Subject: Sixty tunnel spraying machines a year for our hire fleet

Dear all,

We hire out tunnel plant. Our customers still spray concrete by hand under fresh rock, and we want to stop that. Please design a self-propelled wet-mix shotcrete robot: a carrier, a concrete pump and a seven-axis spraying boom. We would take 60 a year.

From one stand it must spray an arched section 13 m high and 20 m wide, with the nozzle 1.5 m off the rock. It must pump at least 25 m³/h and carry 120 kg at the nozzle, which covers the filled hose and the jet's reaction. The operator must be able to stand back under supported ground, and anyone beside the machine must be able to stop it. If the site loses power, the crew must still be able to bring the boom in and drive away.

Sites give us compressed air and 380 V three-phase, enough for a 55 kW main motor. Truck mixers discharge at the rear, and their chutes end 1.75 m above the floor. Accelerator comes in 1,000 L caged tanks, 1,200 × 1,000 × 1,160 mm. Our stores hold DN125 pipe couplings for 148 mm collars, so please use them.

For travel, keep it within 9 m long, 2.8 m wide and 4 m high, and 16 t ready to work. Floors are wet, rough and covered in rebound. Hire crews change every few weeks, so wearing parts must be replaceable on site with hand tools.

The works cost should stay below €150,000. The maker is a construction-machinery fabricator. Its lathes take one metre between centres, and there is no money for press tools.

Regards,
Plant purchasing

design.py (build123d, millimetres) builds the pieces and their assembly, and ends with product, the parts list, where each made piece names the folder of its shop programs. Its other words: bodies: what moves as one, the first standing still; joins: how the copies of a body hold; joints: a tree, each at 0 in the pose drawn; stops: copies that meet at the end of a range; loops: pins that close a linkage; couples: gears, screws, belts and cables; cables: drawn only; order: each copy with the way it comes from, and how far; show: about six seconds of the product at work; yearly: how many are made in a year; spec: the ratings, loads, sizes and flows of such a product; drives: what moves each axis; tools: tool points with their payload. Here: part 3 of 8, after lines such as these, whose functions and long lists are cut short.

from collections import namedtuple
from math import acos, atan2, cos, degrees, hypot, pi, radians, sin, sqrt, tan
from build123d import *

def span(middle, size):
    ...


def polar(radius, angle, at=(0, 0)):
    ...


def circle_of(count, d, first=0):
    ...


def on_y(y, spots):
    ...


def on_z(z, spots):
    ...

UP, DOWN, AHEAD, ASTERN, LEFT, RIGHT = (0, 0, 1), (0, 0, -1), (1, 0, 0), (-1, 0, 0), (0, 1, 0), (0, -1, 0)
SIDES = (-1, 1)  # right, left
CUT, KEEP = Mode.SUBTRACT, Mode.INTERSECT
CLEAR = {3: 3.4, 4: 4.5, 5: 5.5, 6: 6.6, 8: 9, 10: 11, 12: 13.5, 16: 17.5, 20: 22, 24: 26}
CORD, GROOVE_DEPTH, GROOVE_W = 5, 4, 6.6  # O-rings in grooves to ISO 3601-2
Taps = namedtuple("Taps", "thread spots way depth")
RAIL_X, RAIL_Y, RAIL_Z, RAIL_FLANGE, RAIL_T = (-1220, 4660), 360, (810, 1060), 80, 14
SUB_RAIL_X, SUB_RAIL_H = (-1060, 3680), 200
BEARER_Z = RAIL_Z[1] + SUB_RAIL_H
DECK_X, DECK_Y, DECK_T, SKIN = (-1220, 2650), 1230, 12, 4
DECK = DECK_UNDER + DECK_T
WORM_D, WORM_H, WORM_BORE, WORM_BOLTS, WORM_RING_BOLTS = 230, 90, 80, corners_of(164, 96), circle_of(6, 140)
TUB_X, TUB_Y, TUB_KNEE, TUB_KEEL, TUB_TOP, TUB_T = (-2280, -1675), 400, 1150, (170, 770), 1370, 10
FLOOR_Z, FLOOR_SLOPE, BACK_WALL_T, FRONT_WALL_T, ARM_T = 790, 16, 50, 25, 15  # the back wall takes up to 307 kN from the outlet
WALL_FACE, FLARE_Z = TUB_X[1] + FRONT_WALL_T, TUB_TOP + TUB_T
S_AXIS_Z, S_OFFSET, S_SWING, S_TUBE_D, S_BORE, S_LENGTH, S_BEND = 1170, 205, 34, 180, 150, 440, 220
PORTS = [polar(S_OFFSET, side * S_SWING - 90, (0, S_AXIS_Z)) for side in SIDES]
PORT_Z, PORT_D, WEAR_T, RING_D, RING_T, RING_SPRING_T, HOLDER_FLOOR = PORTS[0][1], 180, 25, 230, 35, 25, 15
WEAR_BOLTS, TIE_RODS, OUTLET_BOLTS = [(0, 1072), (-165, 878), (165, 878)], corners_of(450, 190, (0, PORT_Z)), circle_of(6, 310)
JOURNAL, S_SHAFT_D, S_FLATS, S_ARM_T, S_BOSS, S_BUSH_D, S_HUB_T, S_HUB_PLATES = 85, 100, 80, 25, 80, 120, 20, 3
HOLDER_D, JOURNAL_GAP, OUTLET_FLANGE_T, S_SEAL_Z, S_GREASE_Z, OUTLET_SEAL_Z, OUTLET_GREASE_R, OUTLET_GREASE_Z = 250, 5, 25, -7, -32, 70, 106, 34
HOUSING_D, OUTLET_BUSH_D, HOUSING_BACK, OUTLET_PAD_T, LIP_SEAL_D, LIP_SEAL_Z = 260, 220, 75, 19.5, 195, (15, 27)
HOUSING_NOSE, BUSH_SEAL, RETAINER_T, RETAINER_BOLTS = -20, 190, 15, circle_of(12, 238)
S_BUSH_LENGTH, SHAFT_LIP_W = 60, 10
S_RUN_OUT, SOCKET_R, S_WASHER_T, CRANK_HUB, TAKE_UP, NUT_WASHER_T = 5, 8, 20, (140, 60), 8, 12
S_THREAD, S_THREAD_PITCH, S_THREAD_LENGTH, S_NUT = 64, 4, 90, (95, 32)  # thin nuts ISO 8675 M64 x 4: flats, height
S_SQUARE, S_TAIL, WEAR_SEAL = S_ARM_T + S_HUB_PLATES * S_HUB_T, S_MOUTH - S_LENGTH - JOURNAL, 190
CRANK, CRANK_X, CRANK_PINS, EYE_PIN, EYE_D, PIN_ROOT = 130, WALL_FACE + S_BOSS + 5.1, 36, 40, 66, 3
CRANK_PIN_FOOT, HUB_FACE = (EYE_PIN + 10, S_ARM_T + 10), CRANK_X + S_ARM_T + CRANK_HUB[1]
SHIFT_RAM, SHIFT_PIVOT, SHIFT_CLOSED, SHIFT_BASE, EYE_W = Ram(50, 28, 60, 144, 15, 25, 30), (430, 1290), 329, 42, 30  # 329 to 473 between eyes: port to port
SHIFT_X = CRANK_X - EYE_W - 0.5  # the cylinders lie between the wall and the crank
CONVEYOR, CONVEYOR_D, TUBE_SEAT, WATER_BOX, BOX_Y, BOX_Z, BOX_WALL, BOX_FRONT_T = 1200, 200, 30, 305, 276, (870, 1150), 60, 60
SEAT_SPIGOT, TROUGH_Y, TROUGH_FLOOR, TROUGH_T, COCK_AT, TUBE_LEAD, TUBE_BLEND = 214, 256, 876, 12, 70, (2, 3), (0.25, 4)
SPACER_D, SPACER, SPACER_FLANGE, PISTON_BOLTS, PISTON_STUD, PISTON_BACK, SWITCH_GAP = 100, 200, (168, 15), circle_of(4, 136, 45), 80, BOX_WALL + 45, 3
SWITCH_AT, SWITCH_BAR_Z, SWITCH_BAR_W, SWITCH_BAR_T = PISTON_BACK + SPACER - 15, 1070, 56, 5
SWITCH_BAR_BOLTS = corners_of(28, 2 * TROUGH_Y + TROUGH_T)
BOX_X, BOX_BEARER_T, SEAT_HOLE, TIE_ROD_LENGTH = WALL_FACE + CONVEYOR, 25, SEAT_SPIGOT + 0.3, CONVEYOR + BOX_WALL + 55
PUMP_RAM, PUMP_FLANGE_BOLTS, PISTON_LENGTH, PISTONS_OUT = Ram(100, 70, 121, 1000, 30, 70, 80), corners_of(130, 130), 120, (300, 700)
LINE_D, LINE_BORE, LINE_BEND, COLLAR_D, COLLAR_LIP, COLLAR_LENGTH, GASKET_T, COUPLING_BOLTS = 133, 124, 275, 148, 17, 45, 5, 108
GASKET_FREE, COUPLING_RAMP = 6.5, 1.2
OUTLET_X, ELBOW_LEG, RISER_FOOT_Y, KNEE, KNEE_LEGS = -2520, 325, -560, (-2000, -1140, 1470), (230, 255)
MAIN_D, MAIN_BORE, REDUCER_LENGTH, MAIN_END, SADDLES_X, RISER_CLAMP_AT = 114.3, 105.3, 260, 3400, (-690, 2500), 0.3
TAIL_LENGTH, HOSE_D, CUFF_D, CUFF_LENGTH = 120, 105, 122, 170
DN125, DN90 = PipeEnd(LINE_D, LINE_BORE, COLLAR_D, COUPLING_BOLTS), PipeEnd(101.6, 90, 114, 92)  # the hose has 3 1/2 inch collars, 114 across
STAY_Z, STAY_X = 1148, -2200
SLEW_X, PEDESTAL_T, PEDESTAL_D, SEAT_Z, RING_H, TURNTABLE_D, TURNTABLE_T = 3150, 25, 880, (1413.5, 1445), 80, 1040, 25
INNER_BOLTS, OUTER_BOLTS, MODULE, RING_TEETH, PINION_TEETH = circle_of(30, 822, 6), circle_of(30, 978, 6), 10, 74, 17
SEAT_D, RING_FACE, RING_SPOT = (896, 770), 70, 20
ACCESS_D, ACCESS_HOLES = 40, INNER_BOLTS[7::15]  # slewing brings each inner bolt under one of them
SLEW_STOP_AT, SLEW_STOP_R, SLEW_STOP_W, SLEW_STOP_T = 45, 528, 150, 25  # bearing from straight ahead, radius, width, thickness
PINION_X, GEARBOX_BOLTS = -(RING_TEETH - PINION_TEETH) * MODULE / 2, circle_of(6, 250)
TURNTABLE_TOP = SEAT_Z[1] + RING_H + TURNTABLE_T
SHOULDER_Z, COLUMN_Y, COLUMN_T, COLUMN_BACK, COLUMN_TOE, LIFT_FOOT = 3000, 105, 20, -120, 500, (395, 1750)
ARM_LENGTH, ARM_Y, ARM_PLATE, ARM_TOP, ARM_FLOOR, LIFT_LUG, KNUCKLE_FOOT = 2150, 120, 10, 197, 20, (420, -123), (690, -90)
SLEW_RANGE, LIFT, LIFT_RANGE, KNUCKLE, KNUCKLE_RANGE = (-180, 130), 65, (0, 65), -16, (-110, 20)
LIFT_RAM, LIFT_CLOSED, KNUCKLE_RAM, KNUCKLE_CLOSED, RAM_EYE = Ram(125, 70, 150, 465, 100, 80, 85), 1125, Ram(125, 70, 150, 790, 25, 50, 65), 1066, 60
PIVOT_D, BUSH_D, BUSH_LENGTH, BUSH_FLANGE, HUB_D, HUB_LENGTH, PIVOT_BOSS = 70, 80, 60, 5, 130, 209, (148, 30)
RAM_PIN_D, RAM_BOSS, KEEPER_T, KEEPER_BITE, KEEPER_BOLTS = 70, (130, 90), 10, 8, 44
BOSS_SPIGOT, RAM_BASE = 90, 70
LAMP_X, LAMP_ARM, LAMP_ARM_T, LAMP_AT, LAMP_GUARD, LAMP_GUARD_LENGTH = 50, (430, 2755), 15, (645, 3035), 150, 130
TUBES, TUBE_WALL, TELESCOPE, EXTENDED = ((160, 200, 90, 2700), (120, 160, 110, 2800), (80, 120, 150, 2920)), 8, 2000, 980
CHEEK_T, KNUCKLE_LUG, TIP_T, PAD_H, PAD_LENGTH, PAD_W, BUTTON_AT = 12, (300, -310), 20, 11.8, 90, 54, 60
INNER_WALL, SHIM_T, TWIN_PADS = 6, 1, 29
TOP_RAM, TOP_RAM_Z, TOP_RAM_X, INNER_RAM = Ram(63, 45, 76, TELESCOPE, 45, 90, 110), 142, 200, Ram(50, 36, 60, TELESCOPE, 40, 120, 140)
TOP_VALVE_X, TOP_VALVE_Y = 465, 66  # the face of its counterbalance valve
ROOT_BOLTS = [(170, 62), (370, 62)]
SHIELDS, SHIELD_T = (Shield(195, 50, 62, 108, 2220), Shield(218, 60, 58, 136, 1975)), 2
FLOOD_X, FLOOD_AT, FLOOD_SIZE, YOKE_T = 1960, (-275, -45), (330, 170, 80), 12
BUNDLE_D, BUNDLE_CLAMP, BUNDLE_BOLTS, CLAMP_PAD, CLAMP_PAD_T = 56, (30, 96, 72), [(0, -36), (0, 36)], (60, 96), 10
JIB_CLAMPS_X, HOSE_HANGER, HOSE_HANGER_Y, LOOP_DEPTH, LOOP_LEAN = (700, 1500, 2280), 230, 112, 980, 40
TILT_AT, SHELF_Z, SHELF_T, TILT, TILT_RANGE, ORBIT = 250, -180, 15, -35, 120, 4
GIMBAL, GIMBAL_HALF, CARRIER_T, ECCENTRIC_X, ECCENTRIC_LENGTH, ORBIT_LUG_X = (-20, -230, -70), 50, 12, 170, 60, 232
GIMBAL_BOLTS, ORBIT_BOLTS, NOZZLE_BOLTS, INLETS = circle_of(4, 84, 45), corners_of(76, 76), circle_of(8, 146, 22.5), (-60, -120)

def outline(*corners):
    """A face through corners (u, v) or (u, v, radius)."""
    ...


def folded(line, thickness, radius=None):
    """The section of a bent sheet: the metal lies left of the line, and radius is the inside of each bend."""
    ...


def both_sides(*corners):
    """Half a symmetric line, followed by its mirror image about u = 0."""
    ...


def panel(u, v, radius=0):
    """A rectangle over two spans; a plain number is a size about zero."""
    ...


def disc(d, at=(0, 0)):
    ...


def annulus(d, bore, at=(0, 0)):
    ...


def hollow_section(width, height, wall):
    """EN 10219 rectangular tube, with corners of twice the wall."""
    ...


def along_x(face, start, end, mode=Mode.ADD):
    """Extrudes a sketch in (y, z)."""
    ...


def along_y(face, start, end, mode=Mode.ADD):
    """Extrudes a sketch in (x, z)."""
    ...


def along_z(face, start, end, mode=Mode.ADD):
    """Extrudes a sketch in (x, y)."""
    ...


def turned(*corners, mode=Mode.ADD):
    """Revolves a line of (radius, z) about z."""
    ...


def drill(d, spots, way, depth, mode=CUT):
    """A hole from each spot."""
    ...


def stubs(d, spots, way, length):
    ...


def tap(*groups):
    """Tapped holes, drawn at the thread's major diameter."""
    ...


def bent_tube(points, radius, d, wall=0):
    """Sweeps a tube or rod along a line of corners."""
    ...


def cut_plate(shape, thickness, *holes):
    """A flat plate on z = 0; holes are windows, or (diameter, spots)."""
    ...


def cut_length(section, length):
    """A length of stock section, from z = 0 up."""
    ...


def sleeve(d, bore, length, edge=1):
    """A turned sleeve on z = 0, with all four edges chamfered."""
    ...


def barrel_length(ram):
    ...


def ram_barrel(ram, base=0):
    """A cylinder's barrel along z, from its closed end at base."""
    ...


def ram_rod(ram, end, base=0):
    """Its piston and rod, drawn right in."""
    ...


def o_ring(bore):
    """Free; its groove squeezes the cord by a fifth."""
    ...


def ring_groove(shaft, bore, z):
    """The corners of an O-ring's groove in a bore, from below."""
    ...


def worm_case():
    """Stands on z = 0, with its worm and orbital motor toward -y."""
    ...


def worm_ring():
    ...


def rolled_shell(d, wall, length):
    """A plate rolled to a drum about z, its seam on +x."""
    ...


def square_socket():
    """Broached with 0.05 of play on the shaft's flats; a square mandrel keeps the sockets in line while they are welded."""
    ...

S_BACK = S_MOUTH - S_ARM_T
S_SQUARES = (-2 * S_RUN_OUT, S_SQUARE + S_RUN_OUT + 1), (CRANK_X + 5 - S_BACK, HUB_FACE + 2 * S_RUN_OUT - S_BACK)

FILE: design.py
S_SHAFT_TAPS = Taps(24, [(0, 0, 0)], UP, 46)
S_SHOULDER = HUB_FACE - TAKE_UP - S_BACK


def s_shaft_blank():
    r, end = S_SHAFT_D / 2 - 0.03, S_SHOULDER + S_THREAD_LENGTH
    with BuildPart() as shaft:
        turned((0, 0), (r - 1.5, 0), (r, 1.5), (r, S_SHOULDER - 1.5), (r - 1.5, S_SHOULDER), (S_THREAD / 2, S_SHOULDER, PIN_ROOT), (S_THREAD / 2, end - 2.5), (S_THREAD / 2 - 2.5, end), (0, end))
    return shaft.part


def make_s_shaft():
    """The square at z = 0 drives the arm and the other takes the crank; their flats run out in a radius. The nuts on its thread draw the S-tube toward the wear plate."""
    with BuildPart() as shaft:
        add(s_shaft_blank())
        for along in S_SQUARES:
            for side in SIDES:
                flat = panel(span(side * (S_FLATS + 40) / 2, 40), along, S_RUN_OUT)
                along_x(flat, -S_SHAFT_D, S_SHAFT_D, CUT)
                along_y(flat, -S_SHAFT_D, S_SHAFT_D, CUT)
        tap(S_SHAFT_TAPS)
    return shaft.part


def make_crank_hub():
    with BuildPart() as hub:
        along_z(disc(CRANK_HUB[0]), 0, CRANK_HUB[1])
        chamfer(hub.edges().filter_by(GeomType.CIRCLE), 2)
        along_z(square_socket(), 0, CRANK_HUB[1], CUT)
    return hub.part


def make_nut_washer():
    return cut_plate(disc(130), NUT_WASHER_T, (S_THREAD + 1, [(0, 0)]))


def make_adjusting_nut():
    return cut_plate(outline(*circle_of(6, S_NUT[0] / cos(pi / 6))), S_NUT[1], (S_THREAD, [(0, 0)]))


def make_shaft_washer():
    return cut_plate(disc(125), S_WASHER_T, (CLEAR[24], [(0, 0)]))


def make_s_boss():
    """Bored on the welded tub, in line with the outlet's seat."""
    with BuildPart() as boss:
        add(sleeve(S_BUSH_D + 20, S_BUSH_D, S_BOSS))
        drill(8, [(S_BUSH_D / 2 + 10, 0, S_BOSS + S_GREASE_Z)], ASTERN, 20)
    return boss.part


def make_s_bush():
    """Its flange, on z = 0, takes the S-tube's thrust from the crank. Pressed in 0.14 tight, its bore closes by 0.09; grease runs round the outer groove to the hole.
    The O-ring shuts the crank's end, so that the grease leaves under the two lip seals and flushes the gap in the tub's wall."""
    bore, seat, (low, high) = S_SHAFT_D + 0.16, S_BUSH_D / 2 + 0.07, span(S_GREASE_Z, 8)
    with BuildPart() as bush:
        turned((bore / 2, -S_BUSH_LENGTH), (seat - 1, -S_BUSH_LENGTH), (seat, 2 - S_BUSH_LENGTH), (seat, low), (seat - 2, low), (seat - 2, high), (seat, high), (seat, 0), (seat + 10, 0), (seat + 10, BUSH_FLANGE),
               (bore / 2 + 1, BUSH_FLANGE), (bore / 2, BUSH_FLANGE - 1), *ring_groove(S_SHAFT_D, bore, S_SEAL_Z)[::-1])
        drill(3.5, [(seat, 0, S_GREASE_Z)], ASTERN, 20)
    return bush.part


def make_crank():
    pins = [(side * CRANK_PINS, CRANK) for side in SIDES]
    return cut_plate(outline(*both_sides((80, -80, 75), (CRANK_PINS + 46, CRANK + 46, 44))), S_ARM_T, (S_SHAFT_D + 0.6, [(0, 0)]), (CRANK_PIN_FOOT[0] + 0.2, pins))


def shift_pin(*foot):
    """A pin for a cylinder's eye, rooted with a radius in a foot of that outline."""
    r, length = EYE_PIN / 2 - 0.05, foot[-1][1]
    with BuildPart() as pin:
        turned((0, 0), *foot, (r, length, PIN_ROOT), (r, length + EYE_W - 0.5), (r - 1, length + EYE_W + 0.5), (0, length + EYE_W + 0.5))
        drill(12, [(0, 0, length + EYE_W + 0.5)], DOWN, 24)
    return pin.part


def make_crank_pin():
    d, length = CRANK_PIN_FOOT
    return shift_pin((d / 2 - 1, 0), (d / 2, 1), (d / 2, length))


def make_shift_post():
    """The cylinder's 53 kN of swing act 70 from the wall: 52 MPa at the weld."""
    return shift_pin((45, 0), (45, 10), (30, SHIFT_X - WALL_FACE))


def make_eye_washer():
    return cut_plate(disc(56), 5, (CLEAR[12], [(0, 0)]))


def shift_eye(z):
    """An eye's bore, chamfered to clear the pin's root."""
    half = [(EYE_PIN / 2, EYE_W / 2 - PIN_ROOT), (EYE_PIN / 2 + PIN_ROOT, EYE_W / 2), (0, EYE_W / 2)]
    revolve(Plane.XY.offset(z) * outline(*half, *((r, -y) for r, y in half[::-1])), Axis((0, 0, z), LEFT), mode=CUT)


def make_shift_barrel():
    with BuildPart() as barrel:
        ram_barrel(SHIFT_RAM, SHIFT_BASE)
        along_y(panel(EYE_D, (-EYE_D / 2, SHIFT_BASE + 10), 24), *span(0, EYE_W))
        shift_eye(0)
    return barrel.part


def make_shift_rod():
    with BuildPart() as rod:
        ram_rod(SHIFT_RAM, SHIFT_CLOSED - 25, SHIFT_BASE)
        along_y(disc(EYE_D, (0, SHIFT_CLOSED)), *span(0, EYE_W))
        shift_eye(SHIFT_CLOSED)
    return rod.part


OUTLET_NIPPLE_TAPS, RETAINER_TAPS = Taps(8, [(0, OUTLET_GREASE_R, -HOUSING_BACK)], UP, 12), Taps(8, on_z(JOURNAL, RETAINER_BOLTS), DOWN, 24)


def make_outlet_housing():
    """z = 0 is the shoulder under its bush; +z is into the tub. The bush swells it by 0.04; its seat has 0.15 of play in the pad, and its nose 1."""
    rim, nose, seat = HOUSING_D / 2 - 0.075, HOUSING_D / 2 - 0.5, OUTLET_BUSH_D / 2
    with BuildPart() as housing:
        turned((S_BORE / 2, -HOUSING_BACK), (rim - 2, -HOUSING_BACK), (rim, 2 - HOUSING_BACK), (rim, HOUSING_NOSE - 2), (nose, HOUSING_NOSE), (nose, JOURNAL - 1), (nose - 1, JOURNAL),
               (seat + 1, JOURNAL), (seat, JOURNAL - 1), (seat, 0), (S_BORE / 2, 0))
        tap(OUTLET_NIPPLE_TAPS, RETAINER_TAPS)
        drill(6.8, OUTLET_NIPPLE_TAPS.spots, UP, HOUSING_BACK)
    return housing.part


OUTLET_BUSH_TAPS = Taps(10, on_z(JOURNAL, circle_of(2, 204)), DOWN, 22)  # for the screws that draw a worn bush out


def make_outlet_bush():
    """Held between the housing's shoulder and the retainer. A lip seal in its bore and an O-ring in its foot hold the line's pressure, and another O-ring keeps
    the hopper's concrete out; grease comes between them, through the step at its foot. Pressed in 0.1 tight, its bore closes by 0.06."""
    bore, seat, step, (low, high) = S_TUBE_D + 0.1, OUTLET_BUSH_D / 2 + 0.05, OUTLET_GREASE_Z + 4, LIP_SEAL_Z
    with BuildPart() as bush:
        turned((bore / 2, 0), (OUTLET_GREASE_R, 0), (OUTLET_GREASE_R, step), (seat - 1, step), (seat, step + 3), (seat, JOURNAL), (bore / 2 + 2, JOURNAL), (bore / 2, JOURNAL - 5),
               *ring_groove(S_TUBE_D, bore, OUTLET_SEAL_Z)[::-1], (bore / 2, high), (LIP_SEAL_D / 2, high), (LIP_SEAL_D / 2, low), (bore / 2, low))
        along_z(annulus(BUSH_SEAL + 2 * GROOVE_W, BUSH_SEAL), 0, GROOVE_DEPTH, CUT)
        drill(3.5, [(0, seat, OUTLET_GREASE_Z)], RIGHT, 25)
        tap(OUTLET_BUSH_TAPS)
    return bush.part


def make_bush_seal():
    return o_ring(BUSH_SEAL)


def make_bush_retainer():
    """At 75 bar the outlet bush pushes on it with 52 kN, 4.3 a bolt."""
    return cut_plate(annulus(HOUSING_D - 2, S_TUBE_D + 6), RETAINER_T, (CLEAR[8], RETAINER_BOLTS))


def make_outlet_flange():
    return cut_plate(annulus(360, HOUSING_D + 0.15), OUTLET_FLANGE_T, (CLEAR[16], OUTLET_BOLTS))


def collar_line(z, size=DN125):
    """The outside of a pipe end whose face is at z."""
    return [(size.d / 2, z - COLLAR_LIP), (size.collar / 2, z - COLLAR_LIP), (size.collar / 2, z - 1), (size.collar / 2 - 1, z), (size.bore / 2, z)]


def make_outlet_cone():
    length = S_TAIL - JOURNAL_GAP - HOUSING_BACK - OUTLET_X
    with BuildPart() as cone:
        turned((S_BORE / 2, 0), (85, 0), (85, 30), (COLLAR_D / 2, length - COLLAR_LENGTH), (LINE_D / 2, length - COLLAR_LENGTH), *collar_line(length),
               (LINE_BORE / 2, length - COLLAR_LENGTH - 10))
    return cone.part


def make_conveying_tube():
    """Its bore carries 0.25 of hard chrome. Both ends have lead-ins, 2 deep, that ease from 30 to 15 degrees: outside for the seats' O-rings, inside for the piston's lips."""
    bore, rim, (deep, long), (blend, crest) = PORT_D / 2, CONVEYOR_D / 2, TUBE_LEAD, TUBE_BLEND
    end = [(bore, crest), (bore + blend, long), (bore + deep, 0), (rim - deep, 0), (rim - blend, long), (rim, crest)]
    with BuildPart() as tube:
        turned(*end, *((r, CONVEYOR - z) for r, z in end[::-1]))
    return tube.part


def make_tube_seat():
    """Its spigot lies in the wall, behind z = 0, and is welded in its bevel from the open far side, then dressed.
    The tube's O-ring and the wear plate's both bear on this one ring, so no weld holds the concrete's pressure."""
    bore, port, spigot = CONVEYOR_D + 0.4, PORT_D / 2 + 0.25, SEAT_SPIGOT / 2
    with BuildPart() as seat:
        turned((port, 0), (port, 4 - FRONT_WALL_T), (port + 1.5, -FRONT_WALL_T), (spigot - 4, -FRONT_WALL_T), (spigot, 4 - FRONT_WALL_T), (spigot, 0), (113, 0), (113, TUBE_SEAT),
               (bore / 2 + 2, TUBE_SEAT), (bore / 2, TUBE_SEAT - 5), *ring_groove(CONVEYOR_D, bore, TUBE_SEAT / 2)[::-1], (bore / 2, 0))
    return seat.part


def box_wall(thickness, *holes):
    """Stiff enough that the strokes do not flex the trough's welds."""
    return cut_plate(panel(2 * BOX_Y, (BOX_Z[0] - 10, BOX_Z[1]), 10), thickness, *holes)


def make_box_back(bore=SEAT_HOLE):
    return box_wall(BOX_WALL, (bore, PORTS), (CLEAR[24], TIE_RODS))


def make_box_front():
    with BuildPart() as wall:
        add(box_wall(BOX_FRONT_T, (PUMP_RAM.rod + 6, PORTS)))
        tap(Taps(16, [(y + u, z + v, BOX_FRONT_T) for y, z in PORTS for u, v in PUMP_FLANGE_BOLTS], DOWN, 32))
    return wall.part


COCK_TAPS = Taps(24, [(COCK_AT, 0, TROUGH_FLOOR - TROUGH_T)], UP, TROUGH_T)


def make_box_trough():
    """Carries a cylinder's 188 kN from wall to wall."""
    with BuildPart() as trough:
        along_x(folded(both_sides((TROUGH_Y, BOX_Z[1]), (TROUGH_Y, TROUGH_FLOOR)), TROUGH_T, 20), 0, WATER_BOX)
        tap(COCK_TAPS)
        drill(6, [(SWITCH_AT - BOX_WALL + x, y, BOX_Z[1]) for x, y in SWITCH_BAR_BOLTS], DOWN, 14)
    return trough.part


def make_drain_cock():
    """Hangs from z = 0, with its lever toward -x."""
    with BuildPart() as cock:
        along_z(outline(*circle_of(6, 40)), -14, 0)
        turned((0, -75), (14, -75), (14, -58), (19, -52), (19, -20), (12, -14), (12, TROUGH_T), (0, TROUGH_T))
        along_x(disc(12, (0, -36)), -34, 0)
        along_x(panel((-10, 95), span(-36, 18), 6), -38, -34)
        along_z(disc(17), -75, TROUGH_T, CUT)
    return cock.part


def make_switch_bar():
    """Hangs from the trough's rims by four bolts, and comes off with both switches for a change of pistons."""
    rim = BOX_Z[1] - SWITCH_BAR_Z
    with BuildPart() as bar:
        along_x(folded(both_sides((-BOX_Y, rim), (30 - TROUGH_Y, rim), (30 - TROUGH_Y, 0)), SWITCH_BAR_T), *span(0, SWITCH_BAR_W))
        drill(CLEAR[12], [(0, y, 0) for y, _ in PORTS], UP, SWITCH_BAR_T)
        drill(CLEAR[6], on_z(rim, SWITCH_BAR_BOLTS), UP, SWITCH_BAR_T)
    return bar.part


def make_stroke_switch():
    return cut_length(disc(12), 70)


def make_stud(thread, length):
    with BuildPart() as rod:
        along_z(disc(thread), -length, 0)
    return rod.part


PUMP_ROD_END = barrel_length(PUMP_RAM) + BOX_FRONT_T + WATER_BOX + BOX_WALL - PISTON_BACK - SPACER
PUMP_ROD_TAPS = Taps(24, [(0, 0, PUMP_ROD_END)], DOWN, 50)


def make_pump_barrel():
    end = barrel_length(PUMP_RAM)
    with BuildPart() as barrel:
        ram_barrel(PUMP_RAM)
        along_z(panel(170, 170, 20) - disc(PUMP_RAM.bore), end - 25, end)
        drill(CLEAR[16], on_z(end, PUMP_FLANGE_BOLTS), DOWN, 25)
    return barrel.part


def make_pump_rod():
    with BuildPart() as rod:
        ram_rod(PUMP_RAM, PUMP_ROD_END)
        tap(PUMP_ROD_TAPS)
    return rod.part


SPACER_TAPS, PISTON_TAPS = Taps(24, [(0, 0, 0)], UP, 46), Taps(12, on_z(0, PISTON_BOLTS), UP, 26)


def make_piston_spacer():
    """Comes under the stroke switch in the last 15 of the suction stroke. A bar in its cross hole screws it onto the rod."""
    r, rim, neck = SPACER_D / 2, SPACER_FLANGE[0] / 2, SPACER - SPACER_FLANGE[1]
    with BuildPart() as spacer:
        turned((0, 0), (r - 2, 0), (r, 2), (r, neck), (rim, neck), (rim, SPACER - 1), (rim - 1, SPACER), (0, SPACER))
        drill(CLEAR[12], on_z(SPACER, PISTON_BOLTS), DOWN, SPACER_FLANGE[1])
        drill(CLEAR[16], [(-r, 0, SPACER / 2)], AHEAD, SPACER_D)
        tap(SPACER_TAPS)
    return spacer.part


def make_box_bearer():
    """Lies on the rails' lower flanges and carries the water box."""
    return cut_plate(outline(*both_sides((RAIL_Y - RAIL_T, BOX_Z[0] - 10), (RAIL_Y - RAIL_T, RAIL_Z[0] + RAIL_T), (RAIL_Y - RAIL_FLANGE - 2, RAIL_Z[0] + RAIL_T), (200, RAIL_Z[0] - 40, 40))), BOX_BEARER_T)


def make_piston():
    """Drawn as fitted, with its lips pressed in. Its hub brings the bolts out into the water box; with the spacer taken out, the whole piston is drawn after them."""
    lip, rim, neck, nose = PORT_D / 2 - 0.05, SPACER_FLANGE[0] / 2, SPACER_D / 2, PISTON_LENGTH
    cup = [(neck, 0), (lip - 6, 0), (lip, 8), (lip, 40), (lip - 5, 45), (lip - 5, 70), (lip, 80), (lip, nose), (lip - 14, nose), (lip - 30, 60), (0, 60)]
    with BuildPart() as piston:
        turned((0, 0), (rim, 0), (rim, 30), (neck, 30), *((r, PISTON_BACK + z) for r, z in cup))
        tap(PISTON_TAPS)
    return piston.part


# ---------------------------------------------------------------- delivery line

ELBOW_END = (OUTLET_X - GASKET_T - ELBOW_LEG, -ELBOW_LEG, S_AXIS_Z)
RISER_FOOT = Vector(ELBOW_END[0], RISER_FOOT_Y, S_AXIS_Z)
RISER_WAY = (Vector(KNEE) - RISER_FOOT).normalized()
RISER_LINE = [Vector(ELBOW_END) + Vector(RIGHT) * (GASKET_T + COLLAR_LENGTH) - RISER_FOOT, Vector(),
              Vector(KNEE) - RISER_WAY * (KNEE_LEGS[0] + GASKET_T / 2 + COLLAR_LENGTH) - RISER_FOOT]
KNEE_LINE = [RISER_WAY * (GASKET_T / 2 + COLLAR_LENGTH - KNEE_LEGS[0]), Vector(), Vector(AHEAD) * (KNEE_LEGS[1] - GASKET_T / 2 - COLLAR_LENGTH)]
MAIN_START = KNEE[0] + KNEE_LEGS[1] + GASKET_T / 2 + REDUCER_LENGTH


def make_elbow():
    with BuildPart() as elbow:
        bent_tube([(0, 0, 0), (-ELBOW_LEG, 0, 0), (-ELBOW_LEG, -ELBOW_LEG, 0)], LINE_BEND, LINE_D, (LINE_D - LINE_BORE) / 2)
        along_x(annulus(COLLAR_D, LINE_D - 2), -COLLAR_LIP, 0)
        along_y(annulus(COLLAR_D, LINE_D - 2, (-ELBOW_LEG, 0)), -ELBOW_LEG, COLLAR_LIP - ELBOW_LEG)
    return elbow.part


def line_pipe(line):
    with BuildPart() as pipe:
        bent_tube(line, LINE_BEND, LINE_D, (LINE_D - LINE_BORE) / 2)
    return pipe.part


def make_riser_pipe():
    return line_pipe(RISER_LINE)


def make_knee_pipe():
    return line_pipe(KNEE_LINE)


def make_collar():
    with BuildPart() as collar:
        turned((LINE_BORE / 2, -COLLAR_LENGTH), (LINE_D / 2, -COLLAR_LENGTH), *collar_line(0))
    return collar.part


def make_reducer():
    with BuildPart() as reducer:
        turned((MAIN_BORE / 2, -REDUCER_LENGTH), (MAIN_D / 2, -REDUCER_LENGTH), (LINE_D / 2, -COLLAR_LENGTH), *collar_line(0))
    return reducer.part


def make_main_pipe():
    return cut_length(annulus(MAIN_D, MAIN_BORE), MAIN_END - MAIN_START)


def make_hose_tail():
    """Narrows the main pipe smoothly to the hose's bore, and ends in a collar."""
    with BuildPart() as tail:
        turned((MAIN_BORE / 2, 0), (DN90.collar / 2, 0), (DN90.collar / 2, TAIL_LENGTH - COLLAR_LENGTH), (DN90.d / 2, TAIL_LENGTH - COLLAR_LENGTH), *collar_line(TAIL_LENGTH, DN90), (DN90.bore / 2, TAIL_LENGTH - COLLAR_LENGTH))
    return tail.part


def make_hose_cuff():
    """The hose's end fitting: a swaged ferrule, then a collar."""
    ribs = [(CUFF_D / 2 - 2 * (k % 2), k * (CUFF_LENGTH - COLLAR_LENGTH) / 6 - CUFF_LENGTH) for k in range(7)]
    with BuildPart() as cuff:
        turned((DN90.bore / 2, -CUFF_LENGTH), *ribs, (DN90.d / 2, -COLLAR_LENGTH), *collar_line(0, DN90))
    return cuff.part


def make_hose_clamp():
    return coupling_half(DN90)


def make_hose_gasket():
    """At its free thickness: the coupling squeezes it by 23%."""
    return cut_plate(annulus(DN90.collar - 1, DN90.bore), GASKET_FREE)


def make_gasket():
    """At its free thickness: the coupling squeezes it by 23%."""
    return cut_plate(annulus(COLLAR_D - 1, LINE_BORE), GASKET_FREE)


def half_clamp(section, bolts, width):
    """Half a ring on the +y side, with an ear at each end; the ears stay 4 apart from the other half's."""
    revolve(Plane.XZ * outline(*section), Axis.Z, 180)
    for side in SIDES:
        along_z(panel(span(side * (bolts - 4), 44), (0, 16)), *span(0, width))
    along_z(panel(400, (-1, 2)), -50, 50, CUT)
    drill(CLEAR[12], [(side * bolts, 0, 0) for side in SIDES], LEFT, 16)

def coupling_half(size):
    """The ramps on its groove's flanks draw the two collars onto the gasket as the bolts close it."""
    groove, lip, rim = COLLAR_LIP + GASKET_T / 2, size.d / 2 + 0.5, size.collar / 2
    half = [(rim, groove), (rim - 3, groove), (lip, groove + COUPLING_RAMP), (lip, groove + 8), (rim + 6, groove + 8), (rim + 15, groove - 4)]
    with BuildPart() as shell:
        half_clamp([*half, *((r, -z) for r, z in half[::-1])], size.bolts, 34)
    return shell.part


def make_coupling_half():
    return coupling_half(DN125)


RISER_BAND = [(LINE_D / 2, -22), (LINE_D / 2 + 6, -22), (LINE_D / 2 + 6, 22), (LINE_D / 2, 22)]
RISER_CLAMP = Vector(RISER_FOOT) + (Vector(KNEE) - RISER_FOOT) * RISER_CLAMP_AT
RISER_DOWN = Vector(0, sqrt(1 - RISER_WAY.Z**2), -RISER_WAY.Z)  # plumb, in the lower band's own axes
RISER_TAPS = Taps(12, [tuple(RISER_DOWN * (RISER_CLAMP.Z - STAY_Z - 12))], tuple(-RISER_DOWN), 20)


def make_upper_band():
    with BuildPart() as band:
        half_clamp(RISER_BAND, 95, 44)
    return band.part


def make_lower_band():
    with BuildPart() as band:
        half_clamp(RISER_BAND, 95, 44)
        stubs(30, RISER_TAPS.spots, RISER_TAPS.way, 45)
        along_z(disc(LINE_D), -60, 60, CUT)
        tap(RISER_TAPS)
    return band.part


def make_stay_pad():
    return cut_plate(panel(110, 110, 8), 10)


def make_riser_stay():
    x, y = RISER_CLAMP.X - STAY_X, RISER_CLAMP.Y + TUB_Y + TUB_T + 10
    return cut_plate(outline((-45, 0), (45, 0), (x + 28, y - 34, 20), (x - 50, y + 2, 20)), 12, (CLEAR[12], [(x, y)]))


def make_pipe_saddle():
    return cut_plate(panel(MAIN_D - 10, (DECK - KNEE[2], -30)) - disc(MAIN_D), 20)


STRAP_BOLTS = [(0, -77), (0, 77)]


def make_pipe_strap():
    foot = DECK - KNEE[2]
    with BuildPart() as strap:
        along_x(folded(both_sides((-89, foot), (-MAIN_D / 2, foot), (-MAIN_D / 2, MAIN_D / 2, MAIN_D / 2 - 0.01)), 4), -25, 25)
        drill(CLEAR[8], on_z(foot, STRAP_BOLTS), UP, 4)
    return strap.part


# ---------------------------------------------------------------- pedestal and slewing ring


def make_pedestal_base():
    return cut_plate(panel((DECK_X[1] + 2 - SLEW_X, SUB_RAIL_X[1] - SLEW_X), 2 * 490, 60), PEDESTAL_T, (420, [(0, 0)]))


def make_pedestal_drum():
    with BuildPart() as drum:
        rolled_shell(PEDESTAL_D, 12, SEAT_Z[0] - BEARER_Z - PEDESTAL_T)
    return drum.part


def make_ring_seat():
    return cut_plate(annulus(*SEAT_D), SEAT_Z[1] - SEAT_Z[0], (20, INNER_BOLTS))


def gear_outline(teeth, root, tip, backlash):
    """Involute teeth of 20 degrees, one of them on +x."""
    pitch = MODULE * teeth / 2
    base = pitch * cos(radians(20))

    def half_angle(r):
        roll = acos(min(1, base / r))
        return degrees((pi * MODULE / 2 - backlash) / (2 * pitch) + tan(radians(20)) - radians(20) - tan(roll) + roll)

    radii = [root + (tip - root) * k / 3 for k in range(4)]
    flank = [(r, -half_angle(r)) for r in radii] + [(r, half_angle(r)) for r in radii[::-1]]
    return outline(*(polar(r, angle + 360 * k / teeth) for k in range(teeth) for r, angle in flank))


def make_slew_inner_ring():
    pitch = MODULE * RING_TEETH / 2
    with BuildPart() as ring:
        turned((pitch - 0.8 * MODULE, 0), (445, 0), (445, 25), (460, 25), (460, 55), (445, 55), (445, RING_FACE), (pitch - 0.8 * MODULE, RING_FACE))
        along_z(gear_outline(RING_TEETH, pitch - MODULE, pitch + 1.25 * MODULE, -0.8), 0, RING_FACE, CUT)
        drill(CLEAR[20], on_z(0, INNER_BOLTS), UP, RING_FACE)
        drill(33, on_z(RING_FACE, INNER_BOLTS), DOWN, RING_SPOT)
    return ring.part


OUTER_RING_TAPS = Taps(20, on_z(RING_H, OUTER_BOLTS), DOWN, 45)


def make_slew_outer_ring():
    with BuildPart() as ring:
        turned((445.1, 10), (511, 10), (511, RING_H), (445.1, RING_H), (445.1, 55.05), (460.1, 55.05), (460.1, 24.95), (445.1, 24.95))
        tap(OUTER_RING_TAPS)
    return ring.part


def make_slew_stop():
    return cut_plate(outline(*both_sides((100, BEARER_Z + PEDESTAL_T), (SLEW_STOP_W / 2, TURNTABLE_TOP - 50), (SLEW_STOP_W / 2, TURNTABLE_TOP))), SLEW_STOP_T)


def make_turntable():
    """The flanks of its lug meet the stop at the two ends of the slew, before the hoses are wrung."""
    flanks = [[polar(side * (SLEW_STOP_W / 2 + 0.2), SLEW_STOP_AT - end + 90, polar(r, SLEW_STOP_AT - end)) for r in (450, SLEW_STOP_R + 40)] for end, side in zip(SLEW_RANGE, (1, -1))]
    return cut_plate(disc(TURNTABLE_D) + outline(*flanks[0], *flanks[1][::-1]), TURNTABLE_T, (CLEAR[20], OUTER_BOLTS), (200.2, [(PINION_X, 0)]), (16, [(PINION_X + v, u) for u, v in GEARBOX_BOLTS]), (150, [(0, 0)]),
                     (ACCESS_D, ACCESS_HOLES))


def make_access_plug():
    r = ACCESS_D / 2 + 0.2
    with BuildPart() as plug:
        turned((0, -14), (r - 1.5, -14), (r, -11), (r, 0), (r + 4, 0), (r + 4, 4, 2), (0, 4))
    return plug.part


def make_slew_gearbox():
    with BuildPart() as gearbox:
        turned((35.05, -TURNTABLE_T), (100, -TURNTABLE_T), (100, 0), (142, 0), (142, 20), (105, 20), (105, 230, 10), (80, 230), (80, 310), (55, 310), (55, 470, 10), (0, 470),
               (0, 60.1), (50.1, 60.1), (50.1, 29.9), (35.05, 29.9))
        drill(CLEAR[16], on_z(0, GEARBOX_BOLTS), UP, 20)
    return gearbox.part


def make_slew_pinion():
    pitch, foot = MODULE * PINION_TEETH / 2, -TURNTABLE_T - RING_H
    with BuildPart() as pinion:
        along_z(gear_outline(PINION_TEETH, pitch - 1.25 * MODULE, pitch + MODULE, 0.4), foot + 2, foot + 2 + RING_FACE)
        turned((0, foot + RING_FACE), (35, foot + RING_FACE), (35, 30), (50, 30), (50, 60), (0, 60))
    return pinion.part


# ---------------------------------------------------------------- column, main arm and their pins

COLUMN_INNER, ARM_INNER, COLUMN_WEB_TOP = COLUMN_Y - COLUMN_T, ARM_Y - ARM_PLATE, SHOULDER_Z - 190


def make_column_cheek():
    shape = outline((COLUMN_BACK, TURNTABLE_TOP), (COLUMN_TOE, TURNTABLE_TOP), (COLUMN_TOE + 40, LIFT_FOOT[1] + 50, 120), (270, SHOULDER_Z - 150, 200),
                    (100, SHOULDER_Z + 100, 95), (-100, SHOULDER_Z + 100, 95), (COLUMN_BACK, SHOULDER_Z - 200, 200))
    return cut_plate(shape, COLUMN_T, (HUB_D + 0.2, [(0, SHOULDER_Z)]), (RAM_BOSS[0] + 0.2, [LIFT_FOOT]))


def make_column_web():
    return cut_plate(panel(2 * COLUMN_INNER, (TURNTABLE_TOP, COLUMN_WEB_TOP)), 12, panel(100, span(COLUMN_WEB_TOP - 160, 150), 45))


def make_column_gusset():
    return cut_plate(outline((0, 0), (320, 0), (320, 25), (25, 380), (0, 380)), 15)


def make_pivot_hub():
    """Grease fills the room between its two bushes, and leaves through them."""
    with BuildPart() as hub:
        add(sleeve(HUB_D, BUSH_D, HUB_LENGTH))
        drill(8, [(HUB_D / 2, 0, HUB_LENGTH / 2)], ASTERN, HUB_D / 2)
    return hub.part


def make_grease_nipple():
    with BuildPart() as nipple:
        along_z(outline(*circle_of(6, 10.4)), 0, 4)
        turned((0, -8), (4, -8), (4, 0), (2.5, 0), (2.5, 8), (3.25, 10), (2, 13), (0, 13))
    return nipple.part


def make_pivot_bush():
    """Its flange stands on z = 0. Pressed in 0.12 tight, its bore closes by 0.1."""
    bore, seat = PIVOT_D / 2 + 0.07, BUSH_D / 2 + 0.06
    with BuildPart() as bush:
        turned((bore, -BUSH_LENGTH), (seat - 1, -BUSH_LENGTH), (seat, 2 - BUSH_LENGTH), (seat, 0), (55, 0), (55, BUSH_FLANGE), (bore + 1, BUSH_FLANGE), (bore, BUSH_FLANGE - 1),
               (bore, -28), (bore + 1.5, -28), (bore + 1.5, -32), (bore, -32))
    return bush.part


def keeper_bolts(pin):
    return [(pin / 2 + 12, side * KEEPER_BOLTS / 2) for side in SIDES]


def pin_boss(size, pin, spigot=0):
    """Welded in with stock in its bore, then bored in line with its fellow. A spigot of that length locates it in the cheek."""
    (d, length), r = size, pin / 2
    foot = [(BOSS_SPIGOT / 2 - 1, -spigot), (BOSS_SPIGOT / 2, 1 - spigot), (BOSS_SPIGOT / 2, 0)] if spigot else []
    with BuildPart() as boss:
        turned((r, 1 - spigot), (r + 1, -spigot), *foot, (d / 2 - 1, 0), (d / 2, 1), (d / 2, length - 1), (d / 2 - 1, length), (r + 1, length), (r, length - 1))
        drill(10, on_z(length, keeper_bolts(pin)), DOWN, 18)
    return boss.part


def make_pivot_boss():
    return pin_boss(PIVOT_BOSS, PIVOT_D, ARM_PLATE)


def make_ram_boss():
    return pin_boss(RAM_BOSS, RAM_PIN_D)


def pivot_pin(d, half):
    """About its middle; the keeper's slot lies just outside the boss at +z."""
    r, end = d / 2 - 0.03, half + KEEPER_T + 12
    with BuildPart() as pin:
        turned((0, -half), (r - 2, -half), (r, 4 - half), (r, end - 2), (r - 2, end), (0, end))
        along_y(panel((d / 2 - KEEPER_BITE, d), (half - 0.25, half + KEEPER_T + 0.25), 0.5), -d, d, CUT)
    return pin.part


PIVOT_HALF, RAM_PIN_HALF = ARM_Y + PIVOT_BOSS[1], RAM_EYE / 2 + 0.5 + RAM_BOSS[1]


def make_pivot_pin():
    return pivot_pin(PIVOT_D, PIVOT_HALF)


def make_ram_pin():
    return pivot_pin(RAM_PIN_D, RAM_PIN_HALF)


def make_keeper():
    return cut_plate(panel((0.2 - KEEPER_BITE, 26), KEEPER_BOLTS + 28, 4), KEEPER_T, (CLEAR[10], keeper_bolts(0)))


def make_arm_cheek():
    shape = outline((-100, -70, 90), (50, -210, 120), (LIFT_LUG[0], -215, 120), (KNUCKLE_FOOT[0] + 60, -180, 200), (1100, -20, 500), (ARM_LENGTH - 280, -20, 200), (ARM_LENGTH + 100, -115, 90),
                    (ARM_LENGTH + 100, 85, 90), (ARM_LENGTH - 360, ARM_TOP + 3, 100), (110, ARM_TOP + 3, 40), (-100, 75, 95))
    return cut_plate(shape, ARM_PLATE, (BOSS_SPIGOT + 0.3, [(0, 0), (ARM_LENGTH, 0)]), (RAM_BOSS[0] + 0.2, [LIFT_LUG, KNUCKLE_FOOT]))


def make_arm_roof():
    return cut_plate(panel((140, ARM_LENGTH - 380), 2 * ARM_INNER), ARM_PLATE)


def make_arm_floor():
    return cut_plate(panel((200, ARM_LENGTH - 260), 2 * ARM_INNER), ARM_PLATE)


def make_arm_bulkhead():
    return cut_plate(panel(2 * ARM_INNER, (ARM_FLOOR + ARM_PLATE, ARM_TOP - ARM_PLATE)), ARM_PLATE)


OIL_TUBES, OIL_TUBE_D, COMB_MID = range(12, 93, 16), 15, 34


def make_tube_comb():
    return cut_plate(panel((-4, ARM_INNER - 2), (0, 62), 4), 6, panel((OIL_TUBES[0] - 8, OIL_TUBES[-1] + 8), span(COMB_MID, 2 * OIL_TUBE_D + 2), 6))


def valve_block(ram):
    """Where the counterbalance valve begins and ends along an eyed barrel."""
    start = round(0.62 * barrel_length(ram))
    return start, start + 130


def eyed_barrel(ram):
    """The hoses end on its counterbalance valve; from there steel lines run to cap and gland, so that no hose holds the load."""
    line, ports = (-ram.outside / 2 - 10, 26), (RAM_BASE + ram.cap + 10, RAM_BASE + barrel_length(ram) - ram.gland - 10)
    with BuildPart() as barrel:
        ram_barrel(ram, RAM_BASE)
        along_y(panel(130, (-65, RAM_BASE), 60), *span(0, RAM_EYE))
        along_y(panel(130, (0, RAM_BASE)), *span(0, RAM_EYE))
        along_z(panel((-ram.outside / 2 - 30, 10 - ram.outside / 2), 70, 4), *valve_block(ram))
        along_z(disc(14, line), *ports)
        stubs(22, [(line[0] - 10, line[1], z) for z in ports], AHEAD, 32)
        along_y(disc(RAM_PIN_D), -RAM_EYE, RAM_EYE, CUT)
    return barrel.part


def eyed_rod(ram, closed):
    with BuildPart() as rod:
        ram_rod(ram, closed - 65.5, RAM_BASE)
        along_y(panel(126, (closed - 65.8, closed + 63), 45), *span(0, RAM_EYE))
        along_y(disc(RAM_PIN_D, (0, closed)), -RAM_EYE, RAM_EYE, CUT)
    return rod.part


def make_lift_barrel():
    return eyed_barrel(LIFT_RAM)


def make_lift_rod():
    return eyed_rod(LIFT_RAM, LIFT_CLOSED)


def make_knuckle_barrel():
    return eyed_barrel(KNUCKLE_RAM)


def make_knuckle_rod():
    return eyed_rod(KNUCKLE_RAM, KNUCKLE_CLOSED)


def make_lamp_arm():
    shelf = LAMP_AT[1] - LAMP_GUARD / 2 - LAMP_ARM_T
    with BuildPart() as arm:
        along_x(folded([(COLUMN_Y, LAMP_ARM[1]), LAMP_ARM, (LAMP_ARM[0], shelf), (LAMP_AT[0] + 50, shelf)], LAMP_ARM_T, 30), -30, 30)
        drill(CLEAR[10], [(0, LAMP_AT[0], shelf)], UP, LAMP_ARM_T)
    return arm.part


def make_lamp_guard():
    with BuildPart() as guard:
        along_x(hollow_section(LAMP_GUARD, LAMP_GUARD, 4), *span(0, LAMP_GUARD_LENGTH))
        drill(CLEAR[10], [(0, 0, -LAMP_GUARD / 2)], UP, 4)
    return guard.part


WORK_LAMP_TAPS = Taps(10, [(0, 0, 4 - LAMP_GUARD / 2)], UP, 25)


def square_lamp():
    with BuildPart() as lamp:
        along_x(panel(110, 110, 16), -55, 45)
        fillet(lamp.edges().group_by(Axis.X)[0], 12)
        stubs(30, WORK_LAMP_TAPS.spots, UP, 20)
        tap(WORK_LAMP_TAPS)
    return lamp.part


def make_work_lamp():
    return square_lamp()


def make_headlamp():
    return square_lamp()


# ---------------------------------------------------------------- telescopic upper arm

PAD_BOLTS = (-25, 25)


def walls_of(tube, twin=None):
    """The middle of each outer wall of a tube, as (y, z), with the way out of it. The twin wall carries 30 kN, so it has two spots beside its corners."""
    width, height, _, _ = tube
    walls = [((0, height / 2), UP), ((0, -height / 2), DOWN), ((width / 2, 0), LEFT), ((-width / 2, 0), RIGHT)]
    return [((y + side * TWIN_PADS, z), way) for (y, z), way in walls for side in (SIDES if way == twin else (0,))]


PAD_SPOTS, BUTTON_SPOTS = (walls_of(TUBES[0], DOWN), walls_of(TUBES[1])), (walls_of(TUBES[1], UP), walls_of(TUBES[2]))


def telescope_tube(tube, wall, buttons=(), pads=()):
    width, height, start, end = tube
    with BuildPart() as piece:
        along_x(hollow_section(width, height, wall), start, end)
        for (y, z), way in buttons:
            drill(25, [(start + BUTTON_AT, y, z)], -Vector(way), wall)
        for (y, z), way in pads:
            drill(CLEAR[6], [(end - PAD_LENGTH / 2 + x, y, z) for x in PAD_BOLTS], -Vector(way), wall)
    return piece.part


def make_outer_tube():
    return telescope_tube(TUBES[0], TUBE_WALL, pads=PAD_SPOTS[0])


def make_middle_tube():
    return telescope_tube(TUBES[1], TUBE_WALL, BUTTON_SPOTS[0], PAD_SPOTS[1])


ROD_PORTS_X = span(TUBES[2][3] - 50, 36)


def make_inner_tube():
    with BuildPart() as tube:
        add(telescope_tube(TUBES[2], INNER_WALL, BUTTON_SPOTS[1]))
        drill(22, [(x, 0, -TUBES[2][1] / 2) for x in ROD_PORTS_X], UP, INNER_WALL)  # ways for the hoses to the inner cylinder's rod
    return tube.part


def make_clamp_pad():
    return cut_plate(panel(*CLAMP_PAD), CLAMP_PAD_T, (8, BUNDLE_BOLTS))


def make_hose_hanger():
    """Reaches back from the middle flange, so that the drawn-in loops have room to hang."""
    return cut_plate(panel((-CLAMP_PAD[0] / 2, HOSE_HANGER - CLAMP_PAD[0] / 2), CLAMP_PAD[1]), CLAMP_PAD_T, (8, BUNDLE_BOLTS))


def make_bundle_clamp():
    length, width, height = BUNDLE_CLAMP
    with BuildPart() as clamp:
        along_z(panel(length, width, 6), 0, height)
        along_x(disc(BUNDLE_D, (0, height / 2)), -length, length, CUT)
        drill(CLEAR[8], on_z(0, BUNDLE_BOLTS), UP, height)
    return clamp.part


def tube_saddle(*corners):
    """A plate's outline, less the outer tube that it straddles."""
    return outline(*both_sides(*corners)) - panel(TUBES[0][0] + 0.3, TUBES[0][1] + 0.3, 2 * TUBE_WALL)


def make_mouth_collar():
    """Keeps the outer tube's floor from bulging under the pads."""
    return cut_plate(tube_saddle((100, 50), (100, -125, 30)), TIP_T)


def make_pad_shim():
    """One of a set, chosen to leave 0.2 of play."""
    return cut_plate(panel(PAD_LENGTH, PAD_W), SHIM_T, (CLEAR[6], [(x, 0) for x in PAD_BOLTS]))


def make_tail_button():
    """Faced on assembly to suit the tubes."""
    with BuildPart() as button:
        turned((0, -5.5), (11.9, -5.5), (12.4, -5), (12.4, 0), (PAD_W / 2, 0), (PAD_W / 2, PAD_H - 2), (PAD_W / 2 - 2, PAD_H), (0, PAD_H))
    return button.part


def make_mouth_pad():
    return cut_plate(panel(PAD_LENGTH, PAD_W), PAD_H - SHIM_T, (6, [(x, 0) for x in PAD_BOLTS]))


def make_jib_cheek():
    shape = outline((-95, -85, 85), (KNUCKLE_LUG[0] - 30, KNUCKLE_LUG[1] - 105, 80), (KNUCKLE_LUG[0] + 115, KNUCKLE_LUG[1] - 40, 80), (520, -60, 60), (480, 85, 30), (-95, 85, 80))
    return cut_plate(shape, CHEEK_T, (HUB_D + 0.2, [(0, 0)]), (RAM_BOSS[0] + 0.2, [KNUCKLE_LUG]), (6, ROOT_BOLTS))


def make_top_ram_lug():
    """Stands on the edges of both cheeks."""
    cheek = TUBES[0][0] / 2 + CHEEK_T - 0.5
    return cut_plate(tube_saddle((cheek, 85), (cheek, 112), (38, TOP_RAM_Z + 40, 20)), TIP_T, (CLEAR[20], [(0, TOP_RAM_Z)]))


def make_root_cover():
    """Roofs the top cylinder's foot."""
    cheek = TUBES[0][0] / 2 + CHEEK_T
    with BuildPart() as cover:
        along_x(folded(both_sides((-cheek, 40), (-cheek, 140), (-45, TOP_RAM_Z + 48)), SKIN), 80, 400)
        drill(CLEAR[6], on_y(-2 * cheek, ROOT_BOLTS), LEFT, 4 * cheek)
    return cover.part


def make_tail_plate():
    width, height, _, _ = TUBES[1]
    return cut_plate(panel(width - 2 * TUBE_WALL - 0.2, height - 2 * TUBE_WALL - 0.2, TUBE_WALL), 15, (CLEAR[16], [(0, 0)]))


def shield_line(shield):
    return both_sides((-shield.reach, shield.eave), (-shield.crown, shield.top))


def shield_bolts(shield):
    """On the shield's inner face, as (y, z), with the way out of it."""
    slope = Vector(0, shield.top - shield.eave, shield.reach - shield.crown).normalized()
    y, z = 0.75 * shield.reach + 0.25 * shield.crown, 0.75 * shield.eave + 0.25 * shield.top
    return [((side * 28, shield.top), Vector(UP)) for side in SIDES] + [((side * y, z), Vector(0, side * slope.Y, slope.Z)) for side in SIDES]


def tip_flange(shield, skirt, *holes):
    with BuildPart() as flange:
        add(cut_plate(outline(*both_sides(*skirt, (-shield.reach, shield.eave), (-shield.crown, shield.top, 4))), TIP_T, *holes))
        for (y, z), way in shield_bolts(shield):
            drill(8, [(y, z, TIP_T / 2)], (-way.Y, -way.Z, 0), 14)
    return flange.part


def make_middle_flange():
    width, height, _, _ = TUBES[1]
    return tip_flange(SHIELDS[0], [(-80, -100, 15), (-126, -58, 10), (-126, 52, 4)], panel(width - 2 * TUBE_WALL, height - 2 * TUBE_WALL, TUBE_WALL), (CLEAR[20], [(0, TOP_RAM_Z)]))


def make_inner_flange():
    return tip_flange(SHIELDS[1], [(-112, -115, 40)], (CLEAR[16], [(0, 0), *WORM_BOLTS]))


def tube_shield(shield):
    """Its front edge is x = 0."""
    with BuildPart() as roof:
        along_x(folded(shield_line(shield), SHIELD_T, 4), -shield.length, 0)
        for (y, z), way in shield_bolts(shield):
            drill(CLEAR[8], [(-TIP_T / 2, y, z)], way, SHIELD_T)
    return roof.part


def make_middle_shield():
    return tube_shield(SHIELDS[0])


def make_inner_shield():
    return tube_shield(SHIELDS[1])


TOP_CLOSED, INNER_CLOSED = TUBES[1][3] - TOP_RAM_X, TUBES[2][3] - TUBES[1][2] - 30
TOP_TAPS = Taps(20, [(0, 0, 0)], UP, 36), Taps(20, [(0, 0, TOP_CLOSED)], DOWN, 36)
INNER_TAPS = Taps(16, [(0, 0, 0)], UP, 32), Taps(16, [(0, 0, INNER_CLOSED)], DOWN, 32)


def tapped_barrel(ram, taps):
    with BuildPart() as barrel:
        ram_barrel(ram)
        tap(taps)
    return barrel.part


def tapped_rod(ram, taps):
    with BuildPart() as rod:
        ram_rod(ram, taps.spots[0][2])
        tap(taps)
    return rod.part


def make_top_barrel():
    with BuildPart() as barrel:
        add(tapped_barrel(TOP_RAM, TOP_TAPS[0]))
        along_z(panel((TOP_RAM.bore / 2 + 2, TOP_VALVE_Y), 50, 4), *span(TOP_VALVE_X - TOP_RAM_X, 90))
    return barrel.part


def make_top_rod():
    return tapped_rod(TOP_RAM, TOP_TAPS[1])


def make_inner_barrel():
    return tapped_barrel(INNER_RAM, INNER_TAPS[0])


def make_inner_rod():
    return tapped_rod(INNER_RAM, INNER_TAPS[1])


FLOOD_SEAT = FLOOD_AT[1] - FLOOD_SIZE[1] / 2 - 70
FLOOD_TAPS = Taps(10, [(0, side * 120, -FLOOD_SIZE[1] / 2 - 70) for side in SIDES], UP, 20)


def make_flood_yoke():
    with BuildPart() as yoke:
        along_x(folded([(-TUBES[0][0] / 2 - YOKE_T, 20), (-TUBES[0][0] / 2 - YOKE_T, FLOOD_SEAT), (FLOOD_AT[0] - 190, FLOOD_SEAT), (FLOOD_AT[0] - 190, 30)], YOKE_T, 20), -25, 25)
        drill(CLEAR[10], [(0, FLOOD_AT[0] + y, FLOOD_SEAT) for _, y, _ in FLOOD_TAPS.spots], DOWN, YOKE_T)
    return yoke.part


def make_floodlight():
    with BuildPart() as lamp:
        along_x(panel(*FLOOD_SIZE[:2], 12), *span(0, FLOOD_SIZE[2]))
        chamfer(lamp.edges().group_by(Axis.X)[0], 10)
        stubs(24, FLOOD_TAPS.spots, UP, 75)
        tap(FLOOD_TAPS)
    return lamp.part


def make_sling_eye():
    return cut_plate(outline(*both_sides((40, 0), (25, -60, 20))), 10, (26, [(0, -32)]))


# ---------------------------------------------------------------- spraying head


def make_head_drive_case():
    with BuildPart() as case:
        add(worm_case())
        along_x(panel(span(-WORM_D / 2 - 22, 60), span(38, 60), 8), -150, -105)  # limit switch, geared to the worm
    return case.part


def make_head_drive_ring():
    return worm_ring()


def make_roll_plate():
    return cut_plate(outline(*both_sides((105, SHELF_Z), (105, 100, 90))), SHELF_T, (CLEAR[12], WORM_RING_BOLTS), (70, [(0, 0)]))


def make_roll_shelf():
    shape = outline((0, -105), (TILT_AT + 115, -115, 100), (TILT_AT + 115, 115, 100), (0, 105))
    return cut_plate(shape, SHELF_T, (CLEAR[16], [(TILT_AT + v, u) for u, v in WORM_BOLTS]), (70, [(TILT_AT, 0)]))


def make_roll_rib():
    return cut_plate(outline((SHELF_T, SHELF_Z), (TILT_AT - 80, SHELF_Z), (TILT_AT - 80, SHELF_Z + 15), (SHELF_T + 20, 20), (SHELF_T, 20)), 10)


def make_carrier():
    back, edge = GIMBAL[0] - GIMBAL_HALF - CARRIER_T - 8, GIMBAL[1] - 55
    shape = outline((back, edge, 8), (ORBIT_LUG_X + CARRIER_T + 8, edge, 8), (ORBIT_LUG_X + CARRIER_T + 8, GIMBAL[1] + 60, 20), (75, 92, 80), (back, 92, 80))
    return cut_plate(shape, CARRIER_T, (CLEAR[12], WORM_RING_BOLTS), (70, [(0, 0)]))


def head_lug(*holes):
    """Hangs under the carrier, about the orbit's axis."""
    return cut_plate(outline(*both_sides((52, -GIMBAL[2] - CARRIER_T), (52, -52, 12))), CARRIER_T, *holes)


def make_gimbal_lug():
    return head_lug((CLEAR[8], GIMBAL_BOLTS))


def make_orbit_lug():
    return head_lug((10, ORBIT_BOLTS), (50.2, [(0, 0)]))


GIMBAL_TAPS = Taps(8, on_z(-GIMBAL_HALF, GIMBAL_BOLTS), UP, 14)


def make_gimbal_yoke():
    """About the cross, with its flange toward -z and its eyes on y."""
    with BuildPart() as yoke:
        along_z(disc(100), -GIMBAL_HALF, 16 - GIMBAL_HALF)
        for side in SIDES:
            along_y(panel(30, (-GIMBAL_HALF + 4, 15), 12), *span(side * 33, 12))
        along_y(disc(16.05), -50, 50, CUT)
        tap(GIMBAL_TAPS)
    return yoke.part


def make_gimbal_cross():
    with BuildPart() as cross:
        for along in (along_x, along_y):
            along(disc(16), -38, 38)
            along(panel(20, 20), -26.95, 26.95)
    return cross.part
